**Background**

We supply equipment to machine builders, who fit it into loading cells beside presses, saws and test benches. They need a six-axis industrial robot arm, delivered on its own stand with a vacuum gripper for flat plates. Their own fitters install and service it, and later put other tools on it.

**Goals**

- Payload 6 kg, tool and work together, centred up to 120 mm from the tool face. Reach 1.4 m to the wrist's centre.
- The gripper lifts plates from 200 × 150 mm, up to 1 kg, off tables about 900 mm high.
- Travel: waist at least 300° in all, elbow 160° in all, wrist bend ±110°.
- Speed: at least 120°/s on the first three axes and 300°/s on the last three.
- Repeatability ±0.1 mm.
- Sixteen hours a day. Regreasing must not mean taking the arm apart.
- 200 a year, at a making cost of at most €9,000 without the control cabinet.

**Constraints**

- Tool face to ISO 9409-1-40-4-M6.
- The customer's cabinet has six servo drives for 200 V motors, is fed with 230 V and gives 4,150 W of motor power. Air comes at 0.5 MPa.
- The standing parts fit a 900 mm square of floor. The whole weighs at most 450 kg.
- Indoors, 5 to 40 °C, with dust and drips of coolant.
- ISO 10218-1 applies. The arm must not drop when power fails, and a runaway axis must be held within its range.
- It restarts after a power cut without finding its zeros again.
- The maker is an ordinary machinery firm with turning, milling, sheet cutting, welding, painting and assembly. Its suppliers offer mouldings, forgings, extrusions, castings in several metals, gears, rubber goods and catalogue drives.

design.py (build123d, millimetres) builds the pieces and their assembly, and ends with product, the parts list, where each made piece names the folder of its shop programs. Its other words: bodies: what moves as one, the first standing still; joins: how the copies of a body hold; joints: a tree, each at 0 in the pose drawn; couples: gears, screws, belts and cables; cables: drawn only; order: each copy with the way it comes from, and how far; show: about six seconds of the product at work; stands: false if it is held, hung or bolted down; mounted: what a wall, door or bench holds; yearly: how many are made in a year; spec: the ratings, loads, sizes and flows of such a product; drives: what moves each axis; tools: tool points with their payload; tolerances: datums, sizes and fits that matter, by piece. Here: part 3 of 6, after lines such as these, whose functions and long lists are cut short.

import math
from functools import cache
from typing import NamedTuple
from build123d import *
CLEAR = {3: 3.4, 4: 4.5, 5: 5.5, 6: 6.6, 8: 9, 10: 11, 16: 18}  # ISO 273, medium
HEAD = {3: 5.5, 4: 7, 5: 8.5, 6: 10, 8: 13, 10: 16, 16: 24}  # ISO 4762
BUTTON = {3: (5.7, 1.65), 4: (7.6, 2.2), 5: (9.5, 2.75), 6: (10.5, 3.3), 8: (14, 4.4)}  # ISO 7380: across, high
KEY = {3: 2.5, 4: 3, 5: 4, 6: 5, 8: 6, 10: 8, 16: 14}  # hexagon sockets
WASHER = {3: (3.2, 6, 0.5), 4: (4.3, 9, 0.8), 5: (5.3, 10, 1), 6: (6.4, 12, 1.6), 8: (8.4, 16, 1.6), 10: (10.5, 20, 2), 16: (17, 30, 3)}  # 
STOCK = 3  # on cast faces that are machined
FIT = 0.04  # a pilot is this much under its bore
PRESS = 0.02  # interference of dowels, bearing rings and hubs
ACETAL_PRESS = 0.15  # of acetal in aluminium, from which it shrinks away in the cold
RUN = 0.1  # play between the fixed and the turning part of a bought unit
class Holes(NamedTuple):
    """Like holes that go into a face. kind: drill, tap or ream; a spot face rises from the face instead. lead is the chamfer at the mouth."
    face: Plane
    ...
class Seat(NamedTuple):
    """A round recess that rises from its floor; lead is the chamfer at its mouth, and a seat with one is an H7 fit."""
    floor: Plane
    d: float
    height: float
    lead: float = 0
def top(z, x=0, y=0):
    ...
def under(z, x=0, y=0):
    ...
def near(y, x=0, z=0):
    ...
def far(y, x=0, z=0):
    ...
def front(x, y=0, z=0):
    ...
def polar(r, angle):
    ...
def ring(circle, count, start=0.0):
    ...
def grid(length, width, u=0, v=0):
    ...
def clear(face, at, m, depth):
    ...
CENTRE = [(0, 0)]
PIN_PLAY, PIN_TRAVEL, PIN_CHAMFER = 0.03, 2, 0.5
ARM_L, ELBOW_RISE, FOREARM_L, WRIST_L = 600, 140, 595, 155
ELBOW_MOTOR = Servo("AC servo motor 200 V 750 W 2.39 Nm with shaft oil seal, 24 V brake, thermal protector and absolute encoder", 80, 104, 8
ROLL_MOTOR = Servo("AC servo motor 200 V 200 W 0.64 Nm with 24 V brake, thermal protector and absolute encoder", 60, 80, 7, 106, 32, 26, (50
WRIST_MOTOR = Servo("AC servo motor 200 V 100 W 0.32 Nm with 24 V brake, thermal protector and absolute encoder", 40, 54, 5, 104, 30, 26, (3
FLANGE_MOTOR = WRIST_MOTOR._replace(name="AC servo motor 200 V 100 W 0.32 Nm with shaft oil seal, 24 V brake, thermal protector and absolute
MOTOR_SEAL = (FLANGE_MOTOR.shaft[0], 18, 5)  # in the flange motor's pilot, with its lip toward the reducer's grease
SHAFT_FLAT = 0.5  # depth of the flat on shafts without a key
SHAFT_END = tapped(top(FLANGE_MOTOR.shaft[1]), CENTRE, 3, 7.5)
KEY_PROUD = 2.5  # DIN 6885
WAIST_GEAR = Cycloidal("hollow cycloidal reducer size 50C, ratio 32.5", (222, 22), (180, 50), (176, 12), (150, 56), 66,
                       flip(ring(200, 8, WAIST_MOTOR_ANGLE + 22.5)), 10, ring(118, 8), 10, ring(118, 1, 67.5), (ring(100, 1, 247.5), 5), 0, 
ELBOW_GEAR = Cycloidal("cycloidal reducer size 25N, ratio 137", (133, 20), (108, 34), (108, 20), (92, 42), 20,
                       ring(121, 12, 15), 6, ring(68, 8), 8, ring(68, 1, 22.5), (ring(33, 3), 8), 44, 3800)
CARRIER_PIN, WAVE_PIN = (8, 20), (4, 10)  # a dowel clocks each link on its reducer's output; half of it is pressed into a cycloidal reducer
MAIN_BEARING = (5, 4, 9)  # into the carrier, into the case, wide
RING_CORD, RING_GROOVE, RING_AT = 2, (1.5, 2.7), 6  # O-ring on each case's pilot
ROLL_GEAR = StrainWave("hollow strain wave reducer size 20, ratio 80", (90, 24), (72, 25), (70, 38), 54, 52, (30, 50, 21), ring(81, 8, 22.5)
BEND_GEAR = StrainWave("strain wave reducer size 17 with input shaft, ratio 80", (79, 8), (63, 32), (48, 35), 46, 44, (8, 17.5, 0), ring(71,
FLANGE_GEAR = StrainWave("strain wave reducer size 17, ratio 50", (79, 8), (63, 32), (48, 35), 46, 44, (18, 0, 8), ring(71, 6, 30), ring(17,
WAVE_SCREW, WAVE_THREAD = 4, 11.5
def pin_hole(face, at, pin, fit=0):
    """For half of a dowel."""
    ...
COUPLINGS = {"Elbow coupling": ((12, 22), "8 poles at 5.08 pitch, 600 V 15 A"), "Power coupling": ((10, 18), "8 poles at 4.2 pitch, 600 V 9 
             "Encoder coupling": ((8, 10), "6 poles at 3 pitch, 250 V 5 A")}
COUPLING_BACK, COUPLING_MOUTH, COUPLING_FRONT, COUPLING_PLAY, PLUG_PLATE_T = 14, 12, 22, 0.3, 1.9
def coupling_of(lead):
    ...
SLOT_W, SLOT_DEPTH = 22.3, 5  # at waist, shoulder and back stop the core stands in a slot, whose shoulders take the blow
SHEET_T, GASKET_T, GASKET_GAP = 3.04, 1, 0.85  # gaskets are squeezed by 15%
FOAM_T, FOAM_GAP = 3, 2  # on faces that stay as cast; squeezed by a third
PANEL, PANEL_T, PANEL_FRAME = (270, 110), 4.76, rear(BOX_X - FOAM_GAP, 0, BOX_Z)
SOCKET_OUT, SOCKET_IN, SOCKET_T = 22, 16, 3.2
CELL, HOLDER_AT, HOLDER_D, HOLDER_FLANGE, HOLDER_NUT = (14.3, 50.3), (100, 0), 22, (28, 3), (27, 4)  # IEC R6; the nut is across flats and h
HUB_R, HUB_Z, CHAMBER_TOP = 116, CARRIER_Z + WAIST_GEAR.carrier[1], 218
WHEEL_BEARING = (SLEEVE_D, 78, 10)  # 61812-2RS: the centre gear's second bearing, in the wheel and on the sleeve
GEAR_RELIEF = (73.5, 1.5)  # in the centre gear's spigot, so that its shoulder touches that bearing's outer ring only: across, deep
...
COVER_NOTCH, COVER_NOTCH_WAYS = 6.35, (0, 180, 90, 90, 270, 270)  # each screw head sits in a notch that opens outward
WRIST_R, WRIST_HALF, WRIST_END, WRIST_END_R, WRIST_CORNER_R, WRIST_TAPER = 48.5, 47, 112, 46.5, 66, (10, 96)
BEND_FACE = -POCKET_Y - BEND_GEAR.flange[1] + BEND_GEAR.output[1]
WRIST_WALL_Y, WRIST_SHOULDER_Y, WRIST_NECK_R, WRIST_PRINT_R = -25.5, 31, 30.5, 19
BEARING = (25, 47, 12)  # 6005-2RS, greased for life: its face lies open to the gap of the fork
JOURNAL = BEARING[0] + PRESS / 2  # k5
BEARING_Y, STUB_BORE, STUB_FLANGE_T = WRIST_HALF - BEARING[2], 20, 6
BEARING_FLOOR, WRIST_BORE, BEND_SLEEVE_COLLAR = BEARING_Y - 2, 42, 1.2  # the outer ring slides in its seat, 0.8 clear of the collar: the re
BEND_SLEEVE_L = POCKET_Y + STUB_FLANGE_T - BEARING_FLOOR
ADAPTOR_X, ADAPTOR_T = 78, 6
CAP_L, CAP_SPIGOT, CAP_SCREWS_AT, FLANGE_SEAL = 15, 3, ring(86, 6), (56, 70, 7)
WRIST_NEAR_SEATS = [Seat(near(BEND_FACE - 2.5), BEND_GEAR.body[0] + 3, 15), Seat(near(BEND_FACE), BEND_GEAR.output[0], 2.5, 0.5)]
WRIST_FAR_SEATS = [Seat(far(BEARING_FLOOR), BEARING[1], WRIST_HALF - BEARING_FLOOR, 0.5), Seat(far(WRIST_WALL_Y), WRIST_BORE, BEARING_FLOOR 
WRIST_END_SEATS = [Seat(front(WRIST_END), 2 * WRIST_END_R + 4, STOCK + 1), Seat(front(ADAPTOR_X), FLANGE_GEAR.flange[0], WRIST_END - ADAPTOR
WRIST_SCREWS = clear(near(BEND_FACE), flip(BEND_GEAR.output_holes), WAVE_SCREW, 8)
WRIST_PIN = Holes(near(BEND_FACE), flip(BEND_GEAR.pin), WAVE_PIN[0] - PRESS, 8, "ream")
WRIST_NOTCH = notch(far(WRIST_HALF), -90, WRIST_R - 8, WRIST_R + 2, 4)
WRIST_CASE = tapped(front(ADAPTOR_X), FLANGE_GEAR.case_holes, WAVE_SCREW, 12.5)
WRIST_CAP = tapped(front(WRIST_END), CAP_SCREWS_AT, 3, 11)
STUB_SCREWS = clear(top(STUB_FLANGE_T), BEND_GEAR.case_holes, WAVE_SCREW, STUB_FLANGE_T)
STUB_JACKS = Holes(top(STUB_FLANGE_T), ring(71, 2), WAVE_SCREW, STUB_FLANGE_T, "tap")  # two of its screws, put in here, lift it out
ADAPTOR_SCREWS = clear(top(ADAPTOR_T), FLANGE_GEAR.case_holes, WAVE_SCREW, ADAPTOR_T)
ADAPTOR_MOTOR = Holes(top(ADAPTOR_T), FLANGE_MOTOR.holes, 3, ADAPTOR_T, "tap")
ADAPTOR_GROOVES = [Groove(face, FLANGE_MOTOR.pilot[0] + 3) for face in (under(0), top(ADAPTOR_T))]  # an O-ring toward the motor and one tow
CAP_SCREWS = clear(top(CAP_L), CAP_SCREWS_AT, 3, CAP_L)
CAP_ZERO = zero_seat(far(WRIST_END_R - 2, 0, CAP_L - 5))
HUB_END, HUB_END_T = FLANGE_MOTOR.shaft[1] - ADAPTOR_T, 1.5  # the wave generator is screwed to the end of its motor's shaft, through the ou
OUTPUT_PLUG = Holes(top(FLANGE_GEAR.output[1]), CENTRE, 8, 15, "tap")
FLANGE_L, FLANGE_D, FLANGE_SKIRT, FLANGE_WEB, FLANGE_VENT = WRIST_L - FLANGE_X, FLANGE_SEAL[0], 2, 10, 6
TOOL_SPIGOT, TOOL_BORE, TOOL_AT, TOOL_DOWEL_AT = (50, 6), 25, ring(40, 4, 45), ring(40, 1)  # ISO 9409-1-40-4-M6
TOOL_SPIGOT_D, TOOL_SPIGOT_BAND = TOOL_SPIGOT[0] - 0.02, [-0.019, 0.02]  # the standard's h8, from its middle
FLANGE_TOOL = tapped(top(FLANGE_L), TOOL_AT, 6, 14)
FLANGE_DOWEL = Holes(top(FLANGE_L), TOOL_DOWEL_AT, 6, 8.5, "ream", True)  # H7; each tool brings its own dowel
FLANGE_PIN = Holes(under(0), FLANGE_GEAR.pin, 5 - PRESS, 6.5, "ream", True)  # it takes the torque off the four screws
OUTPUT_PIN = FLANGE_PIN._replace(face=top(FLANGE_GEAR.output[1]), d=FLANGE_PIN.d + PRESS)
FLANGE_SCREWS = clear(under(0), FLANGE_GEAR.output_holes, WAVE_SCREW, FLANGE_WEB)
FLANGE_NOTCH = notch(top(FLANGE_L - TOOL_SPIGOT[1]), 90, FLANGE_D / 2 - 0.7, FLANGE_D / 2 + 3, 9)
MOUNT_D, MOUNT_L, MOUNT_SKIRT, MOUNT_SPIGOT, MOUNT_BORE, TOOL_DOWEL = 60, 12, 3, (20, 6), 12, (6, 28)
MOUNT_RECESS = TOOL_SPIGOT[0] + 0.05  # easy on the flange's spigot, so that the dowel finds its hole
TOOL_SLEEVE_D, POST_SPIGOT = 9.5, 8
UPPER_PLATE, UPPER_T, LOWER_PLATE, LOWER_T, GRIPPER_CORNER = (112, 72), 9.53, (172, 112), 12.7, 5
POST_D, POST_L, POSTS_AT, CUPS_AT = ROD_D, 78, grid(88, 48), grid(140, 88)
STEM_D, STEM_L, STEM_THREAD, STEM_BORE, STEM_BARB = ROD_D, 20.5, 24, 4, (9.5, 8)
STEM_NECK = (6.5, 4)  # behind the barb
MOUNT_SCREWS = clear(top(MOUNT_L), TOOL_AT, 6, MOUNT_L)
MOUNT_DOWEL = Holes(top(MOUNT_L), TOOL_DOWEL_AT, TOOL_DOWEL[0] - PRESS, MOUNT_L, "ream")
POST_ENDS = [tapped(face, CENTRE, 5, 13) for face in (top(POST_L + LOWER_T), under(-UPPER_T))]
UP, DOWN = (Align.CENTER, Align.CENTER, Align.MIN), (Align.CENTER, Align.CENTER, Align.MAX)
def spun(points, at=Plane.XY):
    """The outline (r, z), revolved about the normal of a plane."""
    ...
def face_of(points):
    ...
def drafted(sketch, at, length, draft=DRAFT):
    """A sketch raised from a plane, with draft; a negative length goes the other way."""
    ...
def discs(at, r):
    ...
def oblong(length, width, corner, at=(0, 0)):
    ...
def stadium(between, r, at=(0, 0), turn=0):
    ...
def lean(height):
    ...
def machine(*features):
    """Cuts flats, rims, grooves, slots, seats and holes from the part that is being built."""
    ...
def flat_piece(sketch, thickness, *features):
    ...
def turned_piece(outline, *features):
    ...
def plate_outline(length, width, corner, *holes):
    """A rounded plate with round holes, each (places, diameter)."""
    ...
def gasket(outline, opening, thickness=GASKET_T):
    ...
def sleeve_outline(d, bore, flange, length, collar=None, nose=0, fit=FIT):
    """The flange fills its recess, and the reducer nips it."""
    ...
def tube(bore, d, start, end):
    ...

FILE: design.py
def plug_plate_outline(size, screws_at, plugs_at):
    with BuildSketch() as sketch:
        add(plate_outline(*size, 3, (screws_at, CLEAR[4])))
        for lead, at in plugs_at.items():
            with Locations(at):
                Rectangle(*(side + COUPLING_PLAY for side in COUPLINGS[coupling_of(lead)][0]), mode=Mode.SUBTRACT)
    return sketch.sketch


def hood_plugs_outline():
    return plug_plate_outline(HOOD_PLUG_PLATE, PILLARS_AT, HOOD_PLUGS_AT)


def make_turret_plug_plate():
    return flat_piece(hood_plugs_outline(), PLUG_PLATE_T)


def hood_outline():
    return plate_outline(*HOOD_COVER, 10, (HOOD_SCREWS_AT, CLEAR[5]))


def make_turret_cover():
    return flat_piece(hood_outline(), SHEET_T)


def make_turret_gasket():
    return gasket(hood_outline(), oblong(*HOOD_OPENING))


# ================================================================ upper arm

def arm_profile(inset):
    """Two hubs, a convex back and a concave belly, all tangent."""
    hubs = [(Vector(0, 0), ARM_HUB_R - inset), (Vector(ARM_L, 0), ARM_TIP_R - inset)]

    def flank(r, way):
        a, b = (r - way * hub for _, hub in hubs)
        u = (a * a - b * b + ARM_L ** 2) / (2 * ARM_L)
        centre = Vector(u, -math.sqrt(a * a - u * u))
        ends = [centre + (at - centre).normalized() * r for at, _ in hubs]
        return ends[0], centre + Vector(0, r), ends[1]

    back, belly = flank(ARM_BACK_R - inset, 1), flank(ARM_BELLY_R + inset, -1)
    with BuildSketch() as sketch:
        with BuildLine():
            ThreePointArc(*back)
            ThreePointArc(back[2], (ARM_L + hubs[1][1], 0), belly[2])
            ThreePointArc(*belly)
            ThreePointArc(belly[0], (-hubs[0][1], 0), back[0])
        make_face()
    return sketch.sketch


def arm_slant(end):
    """The plane on which the outer face falls toward a hub."""
    u, v = polar(1, end.way)
    along, tilt = Vector(u, 0, v), math.radians(end.slant)
    return Plane(Vector(end.x, ARM_OUTER, 0) - along * end.crease, z_dir=along * math.sin(tilt) + Vector(0, -math.cos(tilt), 0))


def arm_window(end):
    """The window over a hub's screws, from the crease outward."""
    with BuildSketch() as sketch:
        with Locations(Pos(end.x, 0) * Rot(0, 0, end.way) * Pos(-end.crease + 1, 0)):
            RectangleRounded(end.crease + 125, end.window, 6, align=(Align.MIN, Align.CENTER))
    return sketch.sketch


def corner_pads(end):
    """Two flat cones on the inside of the outer wall, at a window's corners."""
    with BuildPart() as part:
        with Locations(near(ARM_OUTER + CORNER_PAD_T, end.x).location * Rot(0, 0, end.way) * Pos(-end.crease, 0)):
            with GridLocations(0, end.window, 1, 2):
                Cone(CORNER_PAD_R, CORNER_PAD_R + CORNER_PAD_RAMP * CORNER_PAD_T, CORNER_PAD_T, align=UP)
    return part.part


@cache
def upper_arm_skin():
    with BuildPart() as part:
        add(drafted(arm_profile(-1), near(ARM_INNER), ARM_INNER - ARM_OUTER))
        for end in ARM_ENDS:
            split(bisect_by=arm_slant(end), keep=Keep.BOTTOM)
        fillet([e for e in part.edges() if e.geom_type != GeomType.LINE and e.center().Y < ARM_INNER - 1], ARM_EDGE)
        for end in ARM_ENDS:
            add(drafted(discs(CENTRE, end.pad_r), far(ARM_INNER, end.x), ARM_PAD_Y + STOCK - ARM_INNER, 5))
        with BuildPart() as boss:
            root, (wide, high) = ARM_BACK_STOP.face.offset(-BACK_BOSS[2]), BACK_BOSS_FLARE
            add(drafted(oblong(*BACK_BOSS[:2], 8), root, BACK_BOSS[2] + SLOT_DEPTH + STOCK))
            loft([root * oblong(BACK_BOSS[0] + 8, BACK_BOSS[1] + 2 * wide, 12), root.offset(high) * oblong(BACK_BOSS[0] - 2, BACK_BOSS[1] - 2, 7)])
    return part.part


@cache
def upper_arm_room():
    """The cable way through the arm, with the windows at both ends."""
    with BuildPart() as part:
        add(drafted(arm_profile(ARM_WALL - 1), near(ARM_INNER - ARM_WALL), ARM_INNER - ARM_OUTER - 2 * ARM_WALL))
        fillet([e for e in part.edges() if e.geom_type != GeomType.LINE], 5)
        for end in ARM_ENDS:
            u, v = polar(1, end.way)
            split(bisect_by=arm_slant(end).offset(-ARM_WALL), keep=Keep.BOTTOM)
            split(bisect_by=Plane(Vector(end.x, 0, 0) + Vector(u, 0, v) * 25, z_dir=(u, 0, v)), keep=Keep.BOTTOM)
            add(drafted(discs(CENTRE, end.floor_r), near(ARM_INNER - 4, end.x), ARM_INNER - 2 - end.floor, 30), mode=Mode.SUBTRACT)
            add(corner_pads(end), mode=Mode.SUBTRACT)
        start, face = STOP_WALL_X - STOP_WALL_RAMP, ARM_INNER - STOP_WALL_T
        extrude(face_of([(start, ARM_INNER), (start, ARM_INNER - ARM_WALL + 0.5), (STOP_WALL_X, face), (ARM_L, face), (ARM_L, ARM_INNER)]), ARM_L / 2, both=True, mode=Mode.SUBTRACT)
        for end in ARM_ENDS:
            with BuildPart() as window:
                extrude(near(end.floor - 2) * arm_window(end), end.floor - ARM_OUTER + 20)
                fillet(window.faces().sort_by(Axis.Y)[-1].edges(), WINDOW_FILLET)
    return part.part


def make_upper_arm():
    with BuildPart() as part:
        add(upper_arm_skin())
        add(upper_arm_room(), mode=Mode.SUBTRACT)
        machine(*ARM_SEATS, *ARM_SCREW_SEATS, *ARM_SCREWS, *ARM_PINS, *ARM_GROOVES, *ARM_INLETS, *ARM_CLAMPS, ARM_STOP, ARM_BACK_FLAT, ARM_BACK_SLOT, ARM_BACK_STOP,
                ARM_CONDUIT, *ARM_ZERO, ARM_NOTCH)
    return part.part


# ================================================================ elbow

def elbow_section(inset):
    """Across the roll drive's box: round shoulders, flat sides, and draft on roof and floor."""
    half, roof, floor, slope = BOX_HALF - inset, BOX_ROOF - inset, BOX_FLOOR + inset, lean(BOX_HALF)
    with BuildSketch() as sketch:
        Polygon((0, floor - slope / 2), (half, floor + slope / 2), (half, roof - slope / 2), (0, roof + slope / 2),
                (-half, roof - slope / 2), (-half, floor + slope / 2), align=None)
        fillet([v for v in sketch.vertices() if abs(v.X) > 1 and v.Y > 0], BOX_SHOULDER - inset)
        fillet([v for v in sketch.vertices() if abs(v.X) > half - 0.01 and v.Y < floor + 5], max(BOX_FOOT - inset, 4))
    return sketch.sketch


def both_ways(sketch, half, edge):
    """A side view, drafted both ways from y = 0, with its outer edges rounded."""
    with BuildPart() as part:
        add(drafted(sketch, near(0), half))
        add(drafted(sketch, near(0), -half))
        fillet(part.faces().sort_by(Axis.Y)[0].edges() + part.faces().sort_by(Axis.Y)[-1].edges(), edge)
    return part.part


def tail_profile(inset):
    with BuildSketch() as sketch:
        add(face_of(TAIL))
        fillet(sketch.vertices(), 12)
        if inset:
            offset(amount=-inset)
    return sketch.sketch


@cache
def elbow_housing_skin():
    """Parted on y = 0. It runs on past its front face, as the core's print."""
    r, land = ELBOW_R, ELBOW_MOTOR.corner / 2 + 3
    with BuildPart() as part:
        with BuildPart() as box:
            extrude(front(BOX_START) * elbow_section(0), NOSE_X + 35 - BOX_START, dir=(1, 0, 0))
            for side in (1, -1):
                split(bisect_by=Plane((BOX_START, side * (TAIL_HALF - 10), 0), z_dir=(-1.5, side, 0)), keep=Keep.BOTTOM)
            with BuildPart() as pad:
                add(drafted(stadium(PAD_L, PAD_R, PAD_AT), near(-30), -30 - PAD_Y, 3))
                fillet(pad.faces().sort_by(Axis.Y)[0].edges(), 4)
            fillet(box.edges(Select.NEW), 6)
        with BuildPart() as barrel:
            add(spun([(0, ELBOW_SKIRT_Y), (r - lean(ELBOW_SKIRT_Y) + 1, ELBOW_SKIRT_Y, 1.5), (r + 1, 0), (r + 1 - lean(ELBOW_END_Y), ELBOW_END_Y, 2),
                      (land + 1, ELBOW_END_Y), (land, ELBOW_MOTOR_Y + STOCK), (0, ELBOW_MOTOR_Y + STOCK)], far(0, 0, -ELBOW_RISE)))
            add(both_ways(tail_profile(0), TAIL_HALF, 6))
            fillet(barrel.edges(Select.NEW), 5)
        add(both_ways(oblong(LID[0] + 3, 50, 5, (LID_X, LID_Z + STOCK + 1 - 25)), LID[1] / 2 + 1, 3))
    return part.part


@cache
def elbow_housing_room():
    """The room for the roll motor and the harness."""
    with BuildPart() as part:
        extrude(front(BOX_START + 20) * elbow_section(ALU_WALL), NOSE_X - BOX_START, dir=(1, 0, 0))
        add(both_ways(tail_profile(ALU_WALL), TAIL_HALF - ALU_WALL, 3))
        extrude(near(0) * oblong(50, 130, 10, (85, -38)), TAIL_HALF - ALU_WALL - 1, both=True)
        with BuildPart():
            with BuildSketch(top(BOX_FLOOR)):
                Polygon((BOX_START, -29), (BOX_START + 22, -BOX_HALF + 7), (BOX_START + 22, BOX_HALF - 7), (BOX_START, 29), align=None)
            extrude(amount=BOX_ROOF - BOX_FLOOR)
            extrude(front(BOX_START) * elbow_section(ALU_WALL), 22, dir=(1, 0, 0), mode=Mode.INTERSECT)
        add(drafted(stadium(PAD_L, PAD_R - 5, PAD_AT), near(-30), -30 - PAD_Y - ALU_WALL - 1, 3))
        extrude(top(PAD_AT[1], LID_X) * oblong(LID[0] - 2 * ALU_WALL + 4, LID[1] - 2 * ALU_WALL + 2, 2), LID_Z - ALU_WALL - PAD_AT[1])
        with Locations(near(0, 0, -ELBOW_RISE)):
            Cylinder(ELBOW_R, 200, mode=Mode.SUBTRACT)
        with BuildSketch(front(NOSE_X - 22), mode=Mode.PRIVATE) as bosses:
            for y, z in NOSE_SCREWS_AT:
                add(stadium(12, 7.5, (y + math.copysign(5, y), z + math.copysign(3, z)), 30 * math.copysign(1, y * z)))
            for y, z in NOSE_DOWELS_AT:
                add(oblong(18, 22, 6, (y + math.copysign(3, y), z + 4)))
        extrude(bosses.sketch, 60, dir=(1, 0, 0), mode=Mode.SUBTRACT)
        web = oblong(ALU_WALL, LEAD_WEB_TOP - LEAD_WEB_LOW, 2, (LEAD_WEB_X - ALU_WALL / 2, (LEAD_WEB_TOP + LEAD_WEB_LOW) / 2))
        extrude(near(0) * web, BOX_HALF, both=True, mode=Mode.SUBTRACT)
        extrude(top(LID_Z - 25, LID_X) * oblong(*LID_OPENING, 14), 55)
        extrude(front(NOSE_X + STOCK, 0, (BOX_ROOF + BOX_FLOOR) / 2) * oblong(2 * BOX_HALF + 10, BOX_ROOF - BOX_FLOOR + 10, 5), 40)
    return part.part


@cache
def elbow_chamber():
    """Reducer pocket and grease chamber, about the elbow's axis."""
    seat, inner = ELBOW_SEAT - STOCK, ELBOW_R - ALU_WALL - 1
    pilot, spigot, land = ELBOW_GEAR.pilot[0] / 2 - STOCK, ELBOW_MOTOR.pilot[0] / 2 - STOCK, ELBOW_GEAR.flange[0] / 2 + 1
    return spun([(0, ELBOW_SKIRT_Y - 30), (ELBOW_SKIRT_R, ELBOW_SKIRT_Y - 30), (ELBOW_SKIRT_R, ELBOW_SEAT + 1, 2), (land + 1, ELBOW_SEAT + 1), (land, seat), (pilot, seat),
                 (pilot, ELBOW_SEAT + 18), (inner, ELBOW_SEAT + 18, 6), (inner, ELBOW_END_Y - 7, 4), (spigot + 26, ELBOW_END_Y - 7), (spigot + 20, ELBOW_MOTOR_Y - 20),
                 (spigot, ELBOW_MOTOR_Y - 20), (spigot, ELBOW_MOTOR_Y + 35), (0, ELBOW_MOTOR_Y + 35)], far(0, 0, -ELBOW_RISE))


def make_elbow_housing():
    with BuildPart() as part:
        add(elbow_housing_skin())
        add(elbow_housing_room(), mode=Mode.SUBTRACT)
        add(elbow_chamber(), mode=Mode.SUBTRACT)
        machine(*ELBOW_FLATS, *ELBOW_NEAR_SEATS, *ELBOW_FAR_SEATS, ELBOW_CASE, ELBOW_MOTOR_HOLES, ELBOW_GROOVE, ELBOW_FITTING, ELBOW_GLANDS, *ELBOW_CLAMPS,
                ELBOW_NOSE, ELBOW_DOWELS, ELBOW_LID, ELBOW_PLUGS, ELBOW_PLUG_PLATE, ELBOW_GROMMET, ELBOW_NOTCH)
    return part.part

def lid_plugs_outline():
    return plug_plate_outline(LID_PLUG_PLATE, ELBOW_PLUG_PLATE.at, LID_PLUGS_AT)


def make_elbow_plug_plate():
    return flat_piece(lid_plugs_outline(), PLUG_PLATE_T)


def lid_outline():
    return plate_outline(*LID, 6, (LID_SCREWS_AT, CLEAR[4]))


def make_elbow_cover():
    return flat_piece(lid_outline(), SHEET_T)


def make_elbow_gasket():
    return gasket(lid_outline(), oblong(*LID_OPENING, 14))


@cache
def elbow_nose_casting():
    back, end, bore = NOSE_X - STOCK, NECK_END + STOCK, ROLL_GEAR.flange[0] / 2 - STOCK
    with BuildPart() as part:
        loft([front(back) * elbow_section(0), front(NOSE_X + NOSE_T - 2) * elbow_section(0.4), front(NOSE_X + NOSE_T) * elbow_section(2.4)], ruled=True)
        with BuildPart() as neck:
            root = NOSE_X + NOSE_T
            add(spun([(0, root - 3), (NECK_R + 4, root - 3), (NECK_R + 3.8, root), (NECK_R + 1.3, root + 1), (NECK_R + 0.4, root + 3.5), (NECK_R - 0.6, end), (0, end)], front(0)))
            loft([front(back) * elbow_section(0), front(end) * elbow_section(1.2)], mode=Mode.INTERSECT)
        add(spun([(0, back - 1), (32, back - 1), (33, ROLL_X + STOCK), (bore - 0.8, ROLL_X + STOCK), (bore, end + 1), (0, end + 1)], front(0)), mode=Mode.SUBTRACT)
    return part.part


def make_elbow_nose():
    with BuildPart() as part:
        add(elbow_nose_casting())
        machine(NOSE_FLAT, *NOSE_SEATS, NOSE_CASE, NOSE_SCREW_SEATS, NOSE_SCREWS, *NOSE_DOWELS, NOSE_SLOT_SEATS, *NOSE_SLOTS, NOSE_NOTCH)
    return part.part


def roll_plate_outline():
    return plate_outline(*ROLL_PLATE, 5, (CENTRE, ROLL_MOTOR.pilot[0] + 0.3))


def make_roll_motor_plate():
    return flat_piece(roll_plate_outline(), ROLL_PLATE_T, ROLL_PLATE_MOTOR, ROLL_PLATE_SPACERS)


SPACER = [(0, 0), (SPACER_D / 2, 0, 0.3), (SPACER_D / 2, SPACER_L, 0.3), (0, SPACER_L)]


def make_motor_spacer():
    return turned_piece(SPACER, *SPACER_ENDS)


def pulley_r(teeth):
    return round(teeth * BELT_PITCH / (2 * math.pi) - PITCH_LINE, 2)


def pulley_blank(teeth, bore):
    r = pulley_r(teeth)
    return [(bore / 2, 0, 0.4), (r + PULLEY_RIM, 0), (r + PULLEY_RIM, PULLEY_FLANGE), (r, PULLEY_FLANGE), (r, PULLEY_L), (bore / 2, PULLEY_L, 0.4)]


def pulley_screw(teeth, bore):
    r = pulley_r(teeth)
    return Holes(front(r, 0, (PULLEY_L + PULLEY_FLANGE) / 2), CENTRE, 4, r - bore / 2 + 1, "tap")


def pulley(teeth, bore):
    """One flange each; the two pulleys of a belt have theirs on opposite sides."""
    with BuildPart() as part:
        add(spun(pulley_blank(teeth, bore)))
        with BuildSketch(top(PULLEY_FLANGE)):
            with PolarLocations(pulley_r(teeth) - GROOVE_DEPTH, teeth):
                SlotOverall(2 * GROOVE_D, GROOVE_D, align=(Align.MIN, Align.CENTER))
        extrude(amount=PULLEY_L, mode=Mode.SUBTRACT)
        machine(pulley_screw(teeth, bore))
    return part.part


def make_roll_pulley():
    return pulley(ROLL_TEETH, ROLL_GEAR.shaft[0])


def make_roll_motor_pulley():
    return pulley(ROLL_TEETH, ROLL_MOTOR.shaft[0])


def make_bend_pulley():
    return pulley(BEND_TEETH, WRIST_MOTOR.shaft[0])


ROLL_SLEEVE = sleeve_outline(ROLL_SLEEVE_D, LEAD_BORE, ROLL_SLEEVE_FLANGE, ROLL_SLEEVE_L, nose=ROLL_SLEEVE_NOSE, fit=-ACETAL_PRESS)


def make_roll_sleeve():
    return turned_piece(ROLL_SLEEVE)


# ================================================================ forearm

def full_section(x, half_w, half_h, fullness):
    reach = lambda u, v: (abs(u) ** fullness + abs(v) ** fullness) ** (-1 / fullness)
    points = [(x, half_w * u * reach(u, v), half_h * v * reach(u, v)) for u, v in ring(2, 32)]
    return Wire([Edge.make_spline([Vector(p) for p in points], periodic=True, parameters=list(range(33)))])


def forearm_loft(inset, rows):
    return Solid.make_loft([full_section(x, w - inset, h - inset, n) for x, w, h, n in rows])


@cache
def forearm_skin():
    """Parted on z = 0: a round neck that fills out to a box, and the two arms of the fork. Both ends run on as the core's prints."""
    with BuildPart() as part:
        add(forearm_loft(0, FOREARM_ROWS))
        for face, side in ((near, -1), (far, 1)):
            inner = face(side * (FORK_HALF - 1), SIDE_MID)
            extrude(inner * stadium(SIDE_L, SIDE_R), SIDE_Y + STOCK + 2 - FORK_HALF)
            add(drafted(stadium(SIDE_L, SIDE_R), inner, -14, 35))  # the blend into the box
    return part.part


@cache
def forearm_room():
    """The room for the bend motor, the pockets under both covers and the gap of the fork."""
    flange = ROLL_FACE + ROLL_FLANGE_T + STOCK
    with BuildPart() as part:
        add(forearm_loft(ALU_WALL + 0.5, FOREARM_ROWS))
        with Locations(front(flange)):
            Box(2 * FORK_HALF - 2, 2 * NECK_R, FORK_ROOT - FORK_WALL - flange, align=UP, mode=Mode.INTERSECT)
        add(spun([(0, FOREARM_START - 30), (NECK_R + 4, FOREARM_START - 30), (NECK_R + 4, FOREARM_START - STOCK), (ROLL_GEAR.output[0] / 2 - STOCK, FOREARM_START - STOCK),
                  (ROLL_GEAR.output[0] / 2 - STOCK, ROLL_FACE - STOCK), (ROLL_BORE / 2 - STOCK, ROLL_FACE - STOCK), (ROLL_BORE / 2 - STOCK, flange + 5),
                  (FORK_OPENING / 2, flange + 5), (FORK_OPENING / 2, FORK_ROOT + 5), (0, FORK_ROOT + 5)], front(0)))
        with Locations(front(FORK_ROOT)):
            Box(2 * FORK_HALF, 2 * SIDE_R + 10, FOREARM_L + SIDE_R + 5 - FORK_ROOT, align=UP)
        for face, side in ((near, -1), (far, 1)):
            extrude(face(side * (POCKET_Y + STOCK), SIDE_MID) * stadium(SIDE_L, POCKET_R - STOCK), 35)
            extrude(face(side * (SIDE_Y + STOCK), SIDE_MID) * stadium(SIDE_L, SIDE_R + 3), 25)
        for x in (BEND_MOTOR_X, FOREARM_L):
            with Locations(near(0, x)):
                Cylinder(SIDE_BORE / 2 - STOCK, 2 * SIDE_Y)
        extrude(far(0) * stadium(BEND_MOTOR_X - PLUG_WINDOW_X, SIDE_BORE / 2, ((BEND_MOTOR_X + PLUG_WINDOW_X) / 2, 0)), SIDE_Y)
    return part.part


def make_forearm():
    with BuildPart() as part:
        add(forearm_skin())
        add(forearm_room(), mode=Mode.SUBTRACT)
        for side in SIDES:
            extrude(side.offset(POCKET_Y - SIDE_Y) * stadium(SIDE_L, POCKET_R), SIDE_Y, mode=Mode.SUBTRACT)
        machine(*FOREARM_FLATS, *FOREARM_BORES[0], *FOREARM_BORES[1], *FOREARM_SEATS, FOREARM_BACK_FACE, FOREARM_SCREWS, *FOREARM_CASES, *FOREARM_COVERS,
                FOREARM_PLATE, FOREARM_FORK, FOREARM_CLIP_SEATS, FOREARM_CLIPS, FOREARM_PIN, FOREARM_LOOP, *FOREARM_NOTCHES)
    return part.part


def fork_outline():
    return plate_outline(*FORK_PLATE, 16, (FORK_SCREWS_AT, CLEAR[4]))


def make_fork_plate():
    return flat_piece(fork_outline(), FORK_PLATE_T)


def make_fork_gasket():
    return gasket(fork_outline(), discs(CENTRE, FORK_OPENING / 2), FOAM_T)


def bend_plate_outline():
    """Slots let the motor slide, to tension its belt."""
    with BuildSketch() as sketch:
        RectangleRounded(*BEND_PLATE, 5)
        Circle(WRIST_MOTOR.pilot[0] / 2 + 0.15, mode=Mode.SUBTRACT)
        with Locations(*BEND_PLATE_AT):
            SlotCenterToCenter(SLOT_TRAVEL, CLEAR[4], mode=Mode.SUBTRACT)
    return sketch.sketch


def make_bend_motor_plate():
    return flat_piece(bend_plate_outline(), SHEET_T, BEND_PLATE_MOTOR)


@cache
def side_cover_skin():
    with BuildPart() as part:
        add(drafted(stadium(SIDE_L, COVER_R), top(-2), COVER_H + 2, 3))
        fillet(part.edges().group_by(Axis.Z)[-1], COVER_EDGE)
    return part.part


@cache
def side_cover_room():
    with BuildPart() as part:
        add(drafted(stadium(SIDE_L, POCKET_R), top(-2), COVER_H - COVER_WALL + 2, 3))
        fillet(part.edges().group_by(Axis.Z)[-1], 6)
        add(drafted(stadium(SIDE_L, POCKET_R), top(-2), -20, 5))  # the core's print
    return part.part


def make_side_cover():
    with BuildPart() as part:
        add(side_cover_skin())
        add(side_cover_room(), mode=Mode.SUBTRACT)
        for at, turn in zip(COVER_SCREWS_AT, COVER_NOTCH_WAYS):
            extrude(top(COVER_GRIP) * stadium(10, COVER_NOTCH / 2, Vector(at) + Vector(polar(5, turn)), turn), COVER_H, mode=Mode.SUBTRACT)
        machine(COVER_FLAT, COVER_SCREWS)
    return part.part


def make_side_gasket():
    with BuildSketch() as outline:
        add(stadium(SIDE_L, COVER_R))
        add(discs(COVER_SCREWS_AT, CLEAR[3] / 2), mode=Mode.SUBTRACT)
    return gasket(outline.sketch, stadium(SIDE_L, POCKET_R))


STUB_AXLE = [(STUB_BORE / 2, STUB_FLANGE_T, 2), (BEND_GEAR.flange[0] / 2 - 0.5, STUB_FLANGE_T, 0.5), (BEND_GEAR.flange[0] / 2 - 0.5, 0, 0.5),
             (SIDE_BORE / 2 - FIT / 2, 0), (SIDE_BORE / 2 - FIT / 2, FORK_HALF + 1 - POCKET_Y, 0.6), (15, FORK_HALF + 1 - POCKET_Y), (15, WRIST_HALF - POCKET_Y),
             (JOURNAL / 2, WRIST_HALF - POCKET_Y), (JOURNAL / 2, BEARING_Y - POCKET_Y, 0.6), (STUB_BORE / 2, BEARING_Y - POCKET_Y, 0.5)]


def make_stub_axle():
    return turned_piece(STUB_AXLE, STUB_SCREWS, STUB_JACKS)


# It turns with the wrist inside the stub axle, so that the flange motor's leads neither twist at their plugs nor rub on steel
BEND_SLEEVE = [(LEAD_BORE / 2, -2, 1.5), ((WRIST_BORE + ACETAL_PRESS) / 2, -2, 0.4), ((WRIST_BORE + ACETAL_PRESS) / 2, 0), (BEARING[1] / 2 - 0.5, 0, 0.2),
               (BEARING[1] / 2 - 0.5, BEND_SLEEVE_COLLAR, 0.2), (STUB_BORE / 2 - 0.3, BEND_SLEEVE_COLLAR), (STUB_BORE / 2 - 0.3, BEND_SLEEVE_L, 0.4),
               (LEAD_BORE / 2, BEND_SLEEVE_L, 0.4)]


def make_bend_sleeve():
    return turned_piece(BEND_SLEEVE)


# ================================================================ wrist

def wrist_profile(r, end, end_r):
    with BuildSketch() as sketch:
        with BuildLine():
            Polyline((0, r), (end, end_r), (end, -end_r), (0, -r))
            ThreePointArc((0, -r), (-r, 0), (0, r))
        make_face()
    return sketch.sketch


@cache
def wrist_body_skin():
    """Parted on y = 0: a barrel on the bend axis, whose corners run out toward a round end. The end runs on as the core's print."""
    end = WRIST_END + 30
    with BuildPart() as part:
        add(both_ways(wrist_profile(WRIST_R, end + 20, WRIST_R), WRIST_HALF, 5))
        add(spun([(0, -WRIST_CORNER_R), (WRIST_CORNER_R, -WRIST_CORNER_R), (WRIST_CORNER_R, WRIST_TAPER[0]), (WRIST_END_R, WRIST_TAPER[1]), (WRIST_END_R, end), (0, end)],
                 Plane((0, 0, 0), (0, 0, 1), (1, 0, 0))), mode=Mode.INTERSECT)
        add(drafted(discs(CENTRE, BEND_GEAR.body[0] / 2 - 1), near(-WRIST_HALF - 1), -WRIST_HALF - 1 - BEND_FACE + 5, 5), mode=Mode.SUBTRACT)
    return part.part


@cache
def wrist_body_room():
    """The room for the flange motor."""
    with BuildPart() as part:
        extrude(near(WRIST_SHOULDER_Y) * wrist_profile(WRIST_R - 7, 54, 33), WRIST_SHOULDER_Y - WRIST_WALL_Y - 2, dir=(0, -1, 0))
        fillet(part.faces().sort_by(Axis.Y)[0].edges() + part.faces().sort_by(Axis.Y)[-1].edges(), 4)
        with BuildPart() as neck:
            with Locations(front(30)):
                Cylinder(WRIST_NECK_R, ADAPTOR_X, align=UP)
            split(bisect_by=far(WRIST_WALL_Y + 2.5), keep=Keep.TOP)
        bore = FLANGE_GEAR.flange[0] / 2 - STOCK
        add(spun([(0, ADAPTOR_X + STOCK), (bore, ADAPTOR_X + STOCK), (bore, WRIST_END + STOCK), (WRIST_END_R + 3, WRIST_END + STOCK),
                  (WRIST_END_R + 3, WRIST_END + 35), (0, WRIST_END + 35)], front(0)))
        with Locations(far(0)):
            Cylinder(WRIST_PRINT_R, WRIST_HALF + 25, align=UP)
    return part.part


def make_wrist_body():
    with BuildPart() as part:
        add(wrist_body_skin())
        add(wrist_body_room(), mode=Mode.SUBTRACT)
        machine(*WRIST_NEAR_SEATS, *WRIST_FAR_SEATS, *WRIST_END_SEATS, WRIST_SCREWS, WRIST_PIN, WRIST_CASE, WRIST_CAP, WRIST_NOTCH)
    return part.part


ADAPTOR = [(FLANGE_MOTOR.pilot[0] / 2, 0, 0.4), (FLANGE_GEAR.flange[0] / 2 - FIT / 2, 0, 0.6), (FLANGE_GEAR.flange[0] / 2 - FIT / 2, ADAPTOR_T, 0.3),
           (FLANGE_MOTOR.pilot[0] / 2, ADAPTOR_T, 0.3)]


def make_motor_adaptor():
    return turned_piece(ADAPTOR, ADAPTOR_SCREWS, ADAPTOR_MOTOR, *ADAPTOR_GROOVES)


WRIST_CAP_OUTLINE = [(FLANGE_GEAR.body[0] / 2 + 0.5, -CAP_SPIGOT, 0.3), (FLANGE_GEAR.flange[0] / 2 - FIT / 2, -CAP_SPIGOT, 0.5), (FLANGE_GEAR.flange[0] / 2 - FIT / 2, 0),
                     (WRIST_END_R, 0, 0.5), (WRIST_END_R, CAP_L, 0.6), (FLANGE_SEAL[1] / 2, CAP_L, 0.6), (FLANGE_SEAL[1] / 2, CAP_L - FLANGE_SEAL[2]),
                     (FLANGE_GEAR.body[0] / 2 + 0.5, CAP_L - FLANGE_SEAL[2])]


def make_wrist_cap():
    return turned_piece(WRIST_CAP_OUTLINE, CAP_SCREWS, *CAP_ZERO)


TOOL_FLANGE = [(FLANGE_VENT / 2, 0), (FLANGE_GEAR.output[0] / 2, 0), (FLANGE_GEAR.output[0] / 2, -FLANGE_SKIRT, 0.4), (FLANGE_D / 2, -FLANGE_SKIRT, 1),
               (FLANGE_D / 2, FLANGE_L - TOOL_SPIGOT[1], 0.5), (TOOL_SPIGOT_D / 2, FLANGE_L - TOOL_SPIGOT[1]), (TOOL_SPIGOT_D / 2, FLANGE_L, 0.5),
               (TOOL_BORE / 2, FLANGE_L, 0.5), (TOOL_BORE / 2, FLANGE_WEB), (FLANGE_VENT / 2, FLANGE_WEB)]


def make_tool_flange():
    return turned_piece(TOOL_FLANGE, FLANGE_TOOL, FLANGE_DOWEL, FLANGE_PIN, FLANGE_SCREWS, FLANGE_NOTCH)


# ================================================================ gripper

MOUNT = [(MOUNT_BORE / 2, 0), (MOUNT_RECESS / 2, 0), (MOUNT_RECESS / 2, -MOUNT_SKIRT, 0.5), (MOUNT_D / 2, -MOUNT_SKIRT, 0.5), (MOUNT_D / 2, MOUNT_L, 0.5),
         (MOUNT_SPIGOT[0] / 2 - FIT / 2, MOUNT_L), (MOUNT_SPIGOT[0] / 2 - FIT / 2, MOUNT_L + MOUNT_SPIGOT[1], 0.5), (MOUNT_BORE / 2, MOUNT_L + MOUNT_SPIGOT[1], 0.5)]
POST = [(0, -UPPER_T), (POST_SPIGOT / 2 - FIT, -UPPER_T, 0.3), (POST_SPIGOT / 2 - FIT, 0), (POST_D / 2, 0, 0.2), (POST_D / 2, POST_L, 0.2),
        (POST_SPIGOT / 2 - FIT, POST_L), (POST_SPIGOT / 2 - FIT, POST_L + LOWER_T, 0.3), (0, POST_L + LOWER_T)]
STEM = [(STEM_BORE / 2, -STEM_THREAD), (4, -STEM_THREAD, 0.8), (4, 0), (STEM_D / 2, 0, 0.3), (STEM_D / 2, STEM_L, 0.5), (STEM_BARB[0] / 2, STEM_L),
        (STEM_BARB[0] / 2, STEM_L + STEM_NECK[1] + 0.5), (STEM_NECK[0] / 2 - 0.2, STEM_L + STEM_BARB[1]),
        (STEM_BORE / 2, STEM_L + STEM_BARB[1])]  # M8 on the end that goes through the plate
STEM_GROOVE = (STEM_NECK[0], STEM_BARB[0] + 1, STEM_L, STEM_L + STEM_NECK[1])


def make_gripper_mount():
    return turned_piece(MOUNT, MOUNT_SCREWS, MOUNT_DOWEL)


UPPER_HOLES = [Holes(top(UPPER_T), TOOL_AT, TOOL_SLEEVE_D + 0.1, UPPER_T), Holes(top(UPPER_T), POSTS_AT, POST_SPIGOT, UPPER_T),
               Holes(top(UPPER_T), CENTRE, MOUNT_SPIGOT[0], UPPER_T, "ream"), Holes(top(UPPER_T), TOOL_DOWEL_AT, TOOL_DOWEL[0] + PIN_PLAY, UPPER_T, "ream")]
LOWER_HOLES = [Holes(top(LOWER_T), POSTS_AT, POST_SPIGOT, LOWER_T), Holes(top(LOWER_T), CUPS_AT, 8.4, LOWER_T)]


def make_upper_plate():
    return flat_piece(plate_outline(*UPPER_PLATE, GRIPPER_CORNER), UPPER_T, *UPPER_HOLES)


def make_lower_plate():
    return flat_piece(plate_outline(*LOWER_PLATE, GRIPPER_CORNER), LOWER_T, *LOWER_HOLES)


def make_gripper_post():
    return turned_piece(POST, *POST_ENDS)


def make_cup_stem():
    with BuildPart() as part:
        add(spun(STEM))
        add(tube(*STEM_GROOVE), mode=Mode.SUBTRACT)
    return part.part


# ================================================================ bought parts

def hexagon_socket(z, across, depth):
    with BuildSketch(top(z)) as sketch:
        RegularPolygon(across / 2, 6, major_radius=False)
    extrude(sketch.sketch, -depth, mode=Mode.SUBTRACT)


@cache
def screw(standard, m, length):
    """ISO 4762 cap, ISO 7380 button and ISO 4026 set screws."""
    r, tip = m / 2, [(0, -length), (m / 2, -length, min(0.12 * m, 0.6))]
    with BuildPart() as part:
        if standard == "ISO4762":
            add(spun([*tip, (r, 0), (HEAD[m] / 2, 0), (HEAD[m] / 2, m, 0.08 * m), (0, m)]))
            hexagon_socket(m, KEY[m], 0.55 * m)
        elif standard == "ISO7380":
            across, high = BUTTON[m]
            add(spun([*tip, (r, 0), (across / 2, 0), (across / 2, 0.15 * high), (0.45 * across, 0.45 * high), (0.36 * across, 0.78 * high), (0.24 * across, high), (0, high)]))
            hexagon_socket(high, 0.6 * m, 0.6 * high)
        else:
            add(spun([*tip, (r, 0), (0, 0)]))
            hexagon_socket(0, m / 2, 0.4 * length)
    return part.part


def dowel(d, length):
    return spun([(0, 0), (d / 2, 0, d / 10), (d / 2, length, d / 10), (0, length)])


def washer(m):
    return tube(*WASHER[m][:2], 0, WASHER[m][2])


LUG_T, LUG_L = 0.8, 20


def cable_lug():
    with BuildPart() as part:
        extrude(stadium(8, 4.5, (4, 0)), LUG_T)
        with Locations(front(LUG_L, 0, 2.5)):
            Cylinder(2.6, 11, align=DOWN)
        Cylinder(WASHER[4][0] / 2, 10, mode=Mode.SUBTRACT)
    return part.part


def o_ring(bore, cord=RING_CORD):
    with BuildPart() as part:
        Torus(bore / 2 + cord / 2, cord / 2)
    return part.part


def ring_bore(gear):
    return round(gear.pilot[0] - 2 * RING_GROOVE[0])


def lip_seal(shaft, bore, wide):
    r, b = shaft / 2, bore / 2 + 0.15  # the rubber rim is oversize
    return spun([(r - 0.2, 2), (r + 1.5, 0.5), (r + 2.2, wide - 1.5), (b - 1.5, wide - 1.5), (b - 1.5, 0), (b, 0, 0.3), (b, wide), (r + 0.8, wide)])


def bearing_ring(size, outer):
    bore, d, wide = size
    back, race, ball = (d if outer else bore) / 2, (bore + d) / 4 + RUN * outer, 2.5
    return spun([(back, 0, 0.3), (back, wide, 0.3), (race, wide), (race, wide / 2 + ball), (race - ball, wide / 2), (race, wide / 2 - ball), (race, 0)])


def motor_section(m):
    with BuildSketch() as sketch:
        Rectangle(m.square, m.square)
        Circle(m.circle / 2 + 1, mode=Mode.INTERSECT)
        with Locations(*m.holes):
            Circle(HEAD[m.screw] / 2 + 0.8, mode=Mode.SUBTRACT)
    return sketch.sketch


def motor_plug(m, side):
    wide, high, long = m.plug
    extrude(Plane(m.socket(side) + Vector(0, high / 2, 0), (1, 0, 0), (0, -1, 0)) * oblong(wide, long, wide / 4), high + 6)


def motor_stator(m):
    back = m.brake + m.encoder - m.length
    with BuildPart() as part:
        with BuildSketch():
            Rectangle(m.square, m.square)
            Circle(m.corner / 2, mode=Mode.INTERSECT)
            with Locations(*m.holes):
                Circle(CLEAR[m.screw] / 2, mode=Mode.SUBTRACT)
        extrude(amount=-m.flange)
        extrude(motor_section(m), back, dir=(0, 0, 1))
        add(spun([(0, 0), (m.pilot[0] / 2 - FIT / 2, 0), (m.pilot[0] / 2 - FIT / 2, m.pilot[1], 0.4), (0, m.pilot[1])]))
        shaft, gap = (m.shaft[0] + RUN) / 2, 0.27 * m.square + 0.5
        add(spun([(0, back), (shaft, back), (shaft, back + 5), (gap, back + 5), (gap, -m.flange - 2), (shaft, -m.flange - 2), (shaft, m.pilot[1]), (0, m.pilot[1])]), mode=Mode.SUBTRACT)
        if m is FLANGE_MOTOR:
            machine(Seat(top(m.pilot[1] - MOTOR_SEAL[2]), *MOTOR_SEAL[1:], 0.3))
    return part.part


def motor_brake(m):
    back = m.encoder - m.length
    with BuildPart() as part:
        extrude(top(back) * motor_section(m), m.brake, dir=(0, 0, 1))
        motor_plug(m, 1)
        shaft, gap, disc = (m.shaft[0] + RUN) / 2, 0.33 * m.square + 0.5, back + m.brake - 9
        add(spun([(0, back), (shaft, back), (shaft, disc - 0.3), (gap, disc - 0.3), (gap, disc + 4.3), (shaft, disc + 4.3), (shaft, back + m.brake), (0, back + m.brake)]), mode=Mode.SUBTRACT)
    return part.part


def motor_encoder(m):
    r, back = 0.46 * m.square, m.encoder - m.length
    with BuildPart() as part:
        add(spun([(0, -m.length), (r, -m.length, 0.06 * m.square), (r, back), (0, back)]))
        motor_plug(m, -1)
        add(spun([(0, 5 - m.length), (0.3 * m.square, 5 - m.length), (0.3 * m.square, back), (0, back)]), mode=Mode.SUBTRACT)
    return part.part


def shaft_flat(d, start, length):
    with Locations((d / 2 - SHAFT_FLAT, 0, start)):
        Box(d, d, length, align=(Align.MIN, Align.CENTER, Align.MIN), mode=Mode.SUBTRACT)


def motor_rotor(m):
    """Shaft, magnets, brake disc and encoder disc."""
    r, end, back = m.shaft[0] / 2, m.shaft[1], m.brake + m.encoder - m.length
    drum, brake, code = 0.27 * m.square, 0.33 * m.square, 0.25 * m.square
    with BuildPart() as part:
        add(spun([(0, 10 - m.length), (code, 10 - m.length), (code, 12 - m.length), (r, 12 - m.length), (r, back - 9), (brake, back - 9), (brake, back - 5), (r, back - 5),
                  (r, back + 5.3), (drum, back + 5.3), (drum, -m.flange - 2.3), (r, -m.flange - 2.3), (r, end, 0.5), (0, end)]))
        if m.key:
            with BuildSketch(front(r - 2, 0, end - 2 - 0.3 * end)):
                SlotOverall(0.6 * end, m.key, rotation=90)
            extrude(amount=2 + KEY_PROUD)
        else:
            shaft_flat(2 * r, m.pilot[1] + 1, end)
        if m is FLANGE_MOTOR:
            machine(SHAFT_END)
    return part.part


def main_bearings_z(g):
    return 6 - g.pilot[1], g.body[1] - 3 - MAIN_BEARING[2]

def cycloidal_case(g):
    r, pilot, groove = (g.carrier[0] + RUN) / 2, g.pilot[0] / 2 - FIT / 2, ring_bore(g) / 2
    races = [p for z in main_bearings_z(g)[::-1] for p in ((r, z + MAIN_BEARING[2]), (r + MAIN_BEARING[1], z + MAIN_BEARING[2]), (r + MAIN_BEARING[1], z), (r, z))]
    a, b = -RING_AT - RING_GROOVE[1] / 2, -RING_AT + RING_GROOVE[1] / 2
    with BuildPart() as part:
        add(spun([(r, -g.pilot[1]), (pilot, -g.pilot[1], 1), (pilot, a), (groove, a), (groove, b), (pilot, b), (pilot, 0), (g.flange[0] / 2, 0, 0.5),
                  (g.flange[0] / 2, g.flange[1], 0.5), (g.body[0] / 2, g.flange[1]), (g.body[0] / 2, g.body[1], 1), (r, g.body[1]), *races]))
        machine(clear(top(g.flange[1]), g.case_holes, g.case_screw, g.flange[1]))
    return part.part


def carrier_thread(g):
    return Holes(top(g.carrier[1]), g.carrier_holes, g.carrier_screw, 2 * g.carrier_screw, "tap")


def carrier_pin(g):
    return pin_hole(top(g.carrier[1]), g.pin, CARRIER_PIN, PRESS)


def cycloidal_carrier(g):
    """Both flanges, with the cranks and discs between them."""
    r, back = g.carrier[0] / 2 - FIT / 2, 3 - g.pilot[1]
    groove = g.carrier[0] / 2 - MAIN_BEARING[0]
    races = [p for z in main_bearings_z(g) for p in ((r, z - RUN), (groove, z - RUN), (groove, z + MAIN_BEARING[2] + RUN), (r, z + MAIN_BEARING[2] + RUN))]
    hollow = g is WAIST_GEAR
    inside = [(g.bore / 2, g.carrier[1], 1), (g.bore / 2, 10 + RUN), (45 + RUN / 2, 10 + RUN), (45 + RUN / 2, 3 - RUN), (42 + RUN / 2, 3 - RUN),
              (42 + RUN / 2, back)] if hollow else [(g.mouth / 2, g.carrier[1]), (g.mouth / 2, g.carrier[1] - 3), (0, g.carrier[1] - 3), (0, 20 + RUN),
                                                    ((g.bore + RUN) / 2, 20 + RUN), ((g.bore + RUN) / 2, back)]
    with BuildPart() as part:
        add(spun([(r, back), *races, (r, g.carrier[1], 0.5), *inside]))
        machine(carrier_thread(g), carrier_pin(g), Holes(top(g.carrier[1]), *g.grease_ways, g.carrier[1] - back))
    return part.part


def main_bearing(g):
    return tube(g.carrier[0] - 2 * MAIN_BEARING[0] + RUN, g.carrier[0] + RUN + 2 * MAIN_BEARING[1], 0, MAIN_BEARING[2])


CENTRE_GEAR_THREAD = Holes(under(HUB_Z - WHEEL_Z), WHEEL_SCREWS_AT, 5, 7.5, "tap")


def centre_gear():
    face, bore, spigot = HUB_Z - WHEEL_Z, WAIST_GEAR.bore / 2, WHEEL_BORE / 2 - FIT / 2
    shoulder, relief = face - WHEEL_W + WHEEL_BEARING[2], GEAR_RELIEF[0] / 2
    return turned_piece([(bore, shoulder + GEAR_RELIEF[1]), (relief, shoulder + GEAR_RELIEF[1]), (relief, shoulder), (spigot, shoulder, 0.5), (spigot, face), (CENTRE_GEAR_D / 2, face),
                         (CENTRE_GEAR_D / 2, face + 7.5), (42, face + 7.5), (42, 3), (45, 3), (45, 10), (bore, 10)], CENTRE_GEAR_THREAD)


def hub_thread(m, motor_z):
    return Holes(far(m.shaft[0] / 2 + 7, 0, motor_z + 0.65 * m.shaft[1]), CENTRE, 6, 7, "tap")


def input_gear(g, m, motor_z):
    """The reducer's pinion shaft: a sliding fit on the motor whose flange is at motor_z, with a key and a set screw."""
    r, start, end = m.shaft[0] / 2, motor_z + m.pilot[1] + 4, motor_z + m.shaft[1]
    with BuildPart() as part:
        add(spun([(r, start, 0.6), (r + 7, start), (r + 7, end + 8, 2), (g.bore / 2, end + 8), (g.bore / 2, 20), (0, 20), (0, end + 1), (r, end + 1)]))
        with Locations((0, 0, start)):
            Box(r + KEY_PROUD + 0.3, m.key, end - start, align=(Align.MIN, Align.CENTER, Align.MIN), mode=Mode.SUBTRACT)
        machine(hub_thread(m, motor_z)._replace(depth=8))
    return part.part


def wave_case(g):
    """Circular spline and housing."""
    shaft, boss = (g.shaft[0] + RUN) / 2, max(g.shaft[0] / 2 + 6, WRIST_MOTOR.pilot[0] / 2) - FIT / 2
    hub, cup, end = (g.hub + RUN) / 2, (g.cup + RUN) / 2, g.body[1]
    flange, body = (g.flange[0] - FIT) / 2, (g.body[0] - FIT) / 2
    return turned_piece([(shaft, -3), (boss, -3, 0.3), (boss, 0), (flange, 0, 0.4), (flange, g.flange[1], 0.4), (body, g.flange[1]), (body, end, 0.4), (hub, end), (hub, end - 2),
                         (hub + 4, end - 2), (hub + 4, end - 9), (hub, end - 9), (hub, end - 11.2), (cup, end - 11.2), (cup, 1.5), (shaft, 1.5)],
                        clear(top(g.flange[1]), g.case_holes, WAVE_SCREW, g.flange[1]))


def wave_thread(g):
    return Holes(top(g.output[1]), g.output_holes, WAVE_SCREW, WAVE_THREAD, "tap")


def wave_pin(g):
    return OUTPUT_PIN if g is FLANGE_GEAR else pin_hole(top(g.output[1]), g.pin, WAVE_PIN)


def output_threads(g):
    return [wave_thread(g), OUTPUT_PLUG] if g is FLANGE_GEAR else [wave_thread(g)]


def flexspline(g):
    hub, cup, end, out = g.hub / 2, g.cup / 2, g.body[1], (g.output[0] - FIT) / 2
    bore = (g.shaft[0] + RUN) / 2 if g is ROLL_GEAR else 0
    return turned_piece([(cup - 0.8, 2), (cup, 2), (cup, end - 11), (hub, end - 11), (hub, end - 9 - RUN), (hub - 2.5, end - 9 - RUN), (hub - 2.5, end - 2 + RUN), (hub, end - 2 + RUN),
                         (hub, end + 0.3), (out, end + 0.3), (out, g.output[1], 0.4), (bore, g.output[1]), (bore, end - 11), (cup - 0.8, end - 11)], *output_threads(g), wave_pin(g))


def cross_roller(g):
    return tube(g.hub - 5 + RUN, g.hub + RUN + 8, g.body[1] - 9, g.body[1] - 2)


def wave_generator(g):
    r, out, bore = g.shaft[0] / 2, max(g.shaft[1], 2), g.shaft[2] / 2
    cam, end = g.cup / 2 - 0.8 - RUN / 2, g.output[1] - 4 if g is ROLL_GEAR else 17
    with BuildPart() as part:
        add(spun([(bore, -out), (r, -out, 0.4), (r, 1.7), (cam, 1.7), (cam, 10), (r, 10), (r, end), (bore, end)]))
        if g.shaft[1]:
            shaft_flat(2 * r, -out, PULLEY_L + 1.5)
        else:
            with Locations((FLANGE_MOTOR.shaft[0] / 2 - SHAFT_FLAT, 0, -out)):
                Box(2 * SHAFT_FLAT, bore + 1, end + out, align=(Align.MIN, Align.CENTER, Align.MIN))
            add(spun([(bore, end), (r, end), (r, HUB_END + HUB_END_T, 0.4), (CLEAR[3] / 2, HUB_END + HUB_END_T), (CLEAR[3] / 2, HUB_END), (bore, HUB_END)]))
    return part.part


def belt(teeth, between):
    with BuildPart() as part:
        with BuildSketch():
            SlotCenterToCenter(between, 2 * (pulley_r(teeth) + BELT_T))
            SlotCenterToCenter(between, 2 * pulley_r(teeth), mode=Mode.SUBTRACT)
        extrude(amount=BELT_W / 2, both=True)
    return part.part


def panel_socket(s):
    r, back = s.thread / 2, -PANEL_T - SOCKET_IN
    with BuildPart() as part:
        extrude(plate_outline(s.flange, s.flange, 4, (grid(s.pitch, s.pitch), CLEAR[s.screw])), SOCKET_T)
        add(spun([(0, back), (s.barrel / 2, back, 1), (s.barrel / 2, 0), (r, 0), (r, SOCKET_OUT, 1), (r - 2, SOCKET_OUT), (r - 2, 8), (0, 8)]))
        with Locations(top(8)), PolarLocations(10, 8):
            Cylinder(1, 9, align=UP)
        with Locations((0, r - 2, 8)):
            Box(3, 3, SOCKET_OUT - 9, align=UP)  # the key
    return part.part


def coupling(name):
    """Socket and plug, mated. The socket goes into its plate from behind, up to its collar, and two ears snap out in front; the plug has a latch."""
    (wide, high), _ = COUPLINGS[name]
    ear, seat = high / 2 + COUPLING_PLAY / 2 + 0.5, PLUG_PLATE_T + 0.1
    with BuildPart() as part:
        extrude(top(-COUPLING_BACK) * oblong(wide, high, 1), COUPLING_BACK + COUPLING_MOUTH)
        Box(wide - 2, high + 5, 2, align=DOWN)
        with BuildSketch(front(0)):
            Polygon((-ear, seat), (ear, seat), (high / 2 - 0.2, COUPLING_MOUTH - 2), (0.2 - high / 2, COUPLING_MOUTH - 2), align=None)
        extrude(amount=2, both=True)
        extrude(top(0) * oblong(wide - 1.6, high - 2.4, 1), COUPLING_FRONT)
        Box(3, high - 0.4, COUPLING_FRONT - 2, align=UP)
    return part.part


def hexagon_bar(across, length):
    with BuildSketch() as sketch:
        RegularPolygon(across / 2, 6, major_radius=False)
    extrude(sketch.sketch, length)


def pillar():
    with BuildPart() as part:
        hexagon_bar(*PILLAR)
        add(spun([(0, -PILLAR_STUD.depth), (PILLAR_STUD.d / 2, -PILLAR_STUD.depth, 0.5), (PILLAR_STUD.d / 2, 0), (0, 0)]))
        machine(PILLAR_THREAD)
    return part.part


def cell():
    (d, long), nub = CELL, 1.2
    return spun([(0, 0), (d / 2, 0, 0.4), (d / 2, long - nub, 0.4), (2.55, long - nub), (2.55, long), (0, long)])
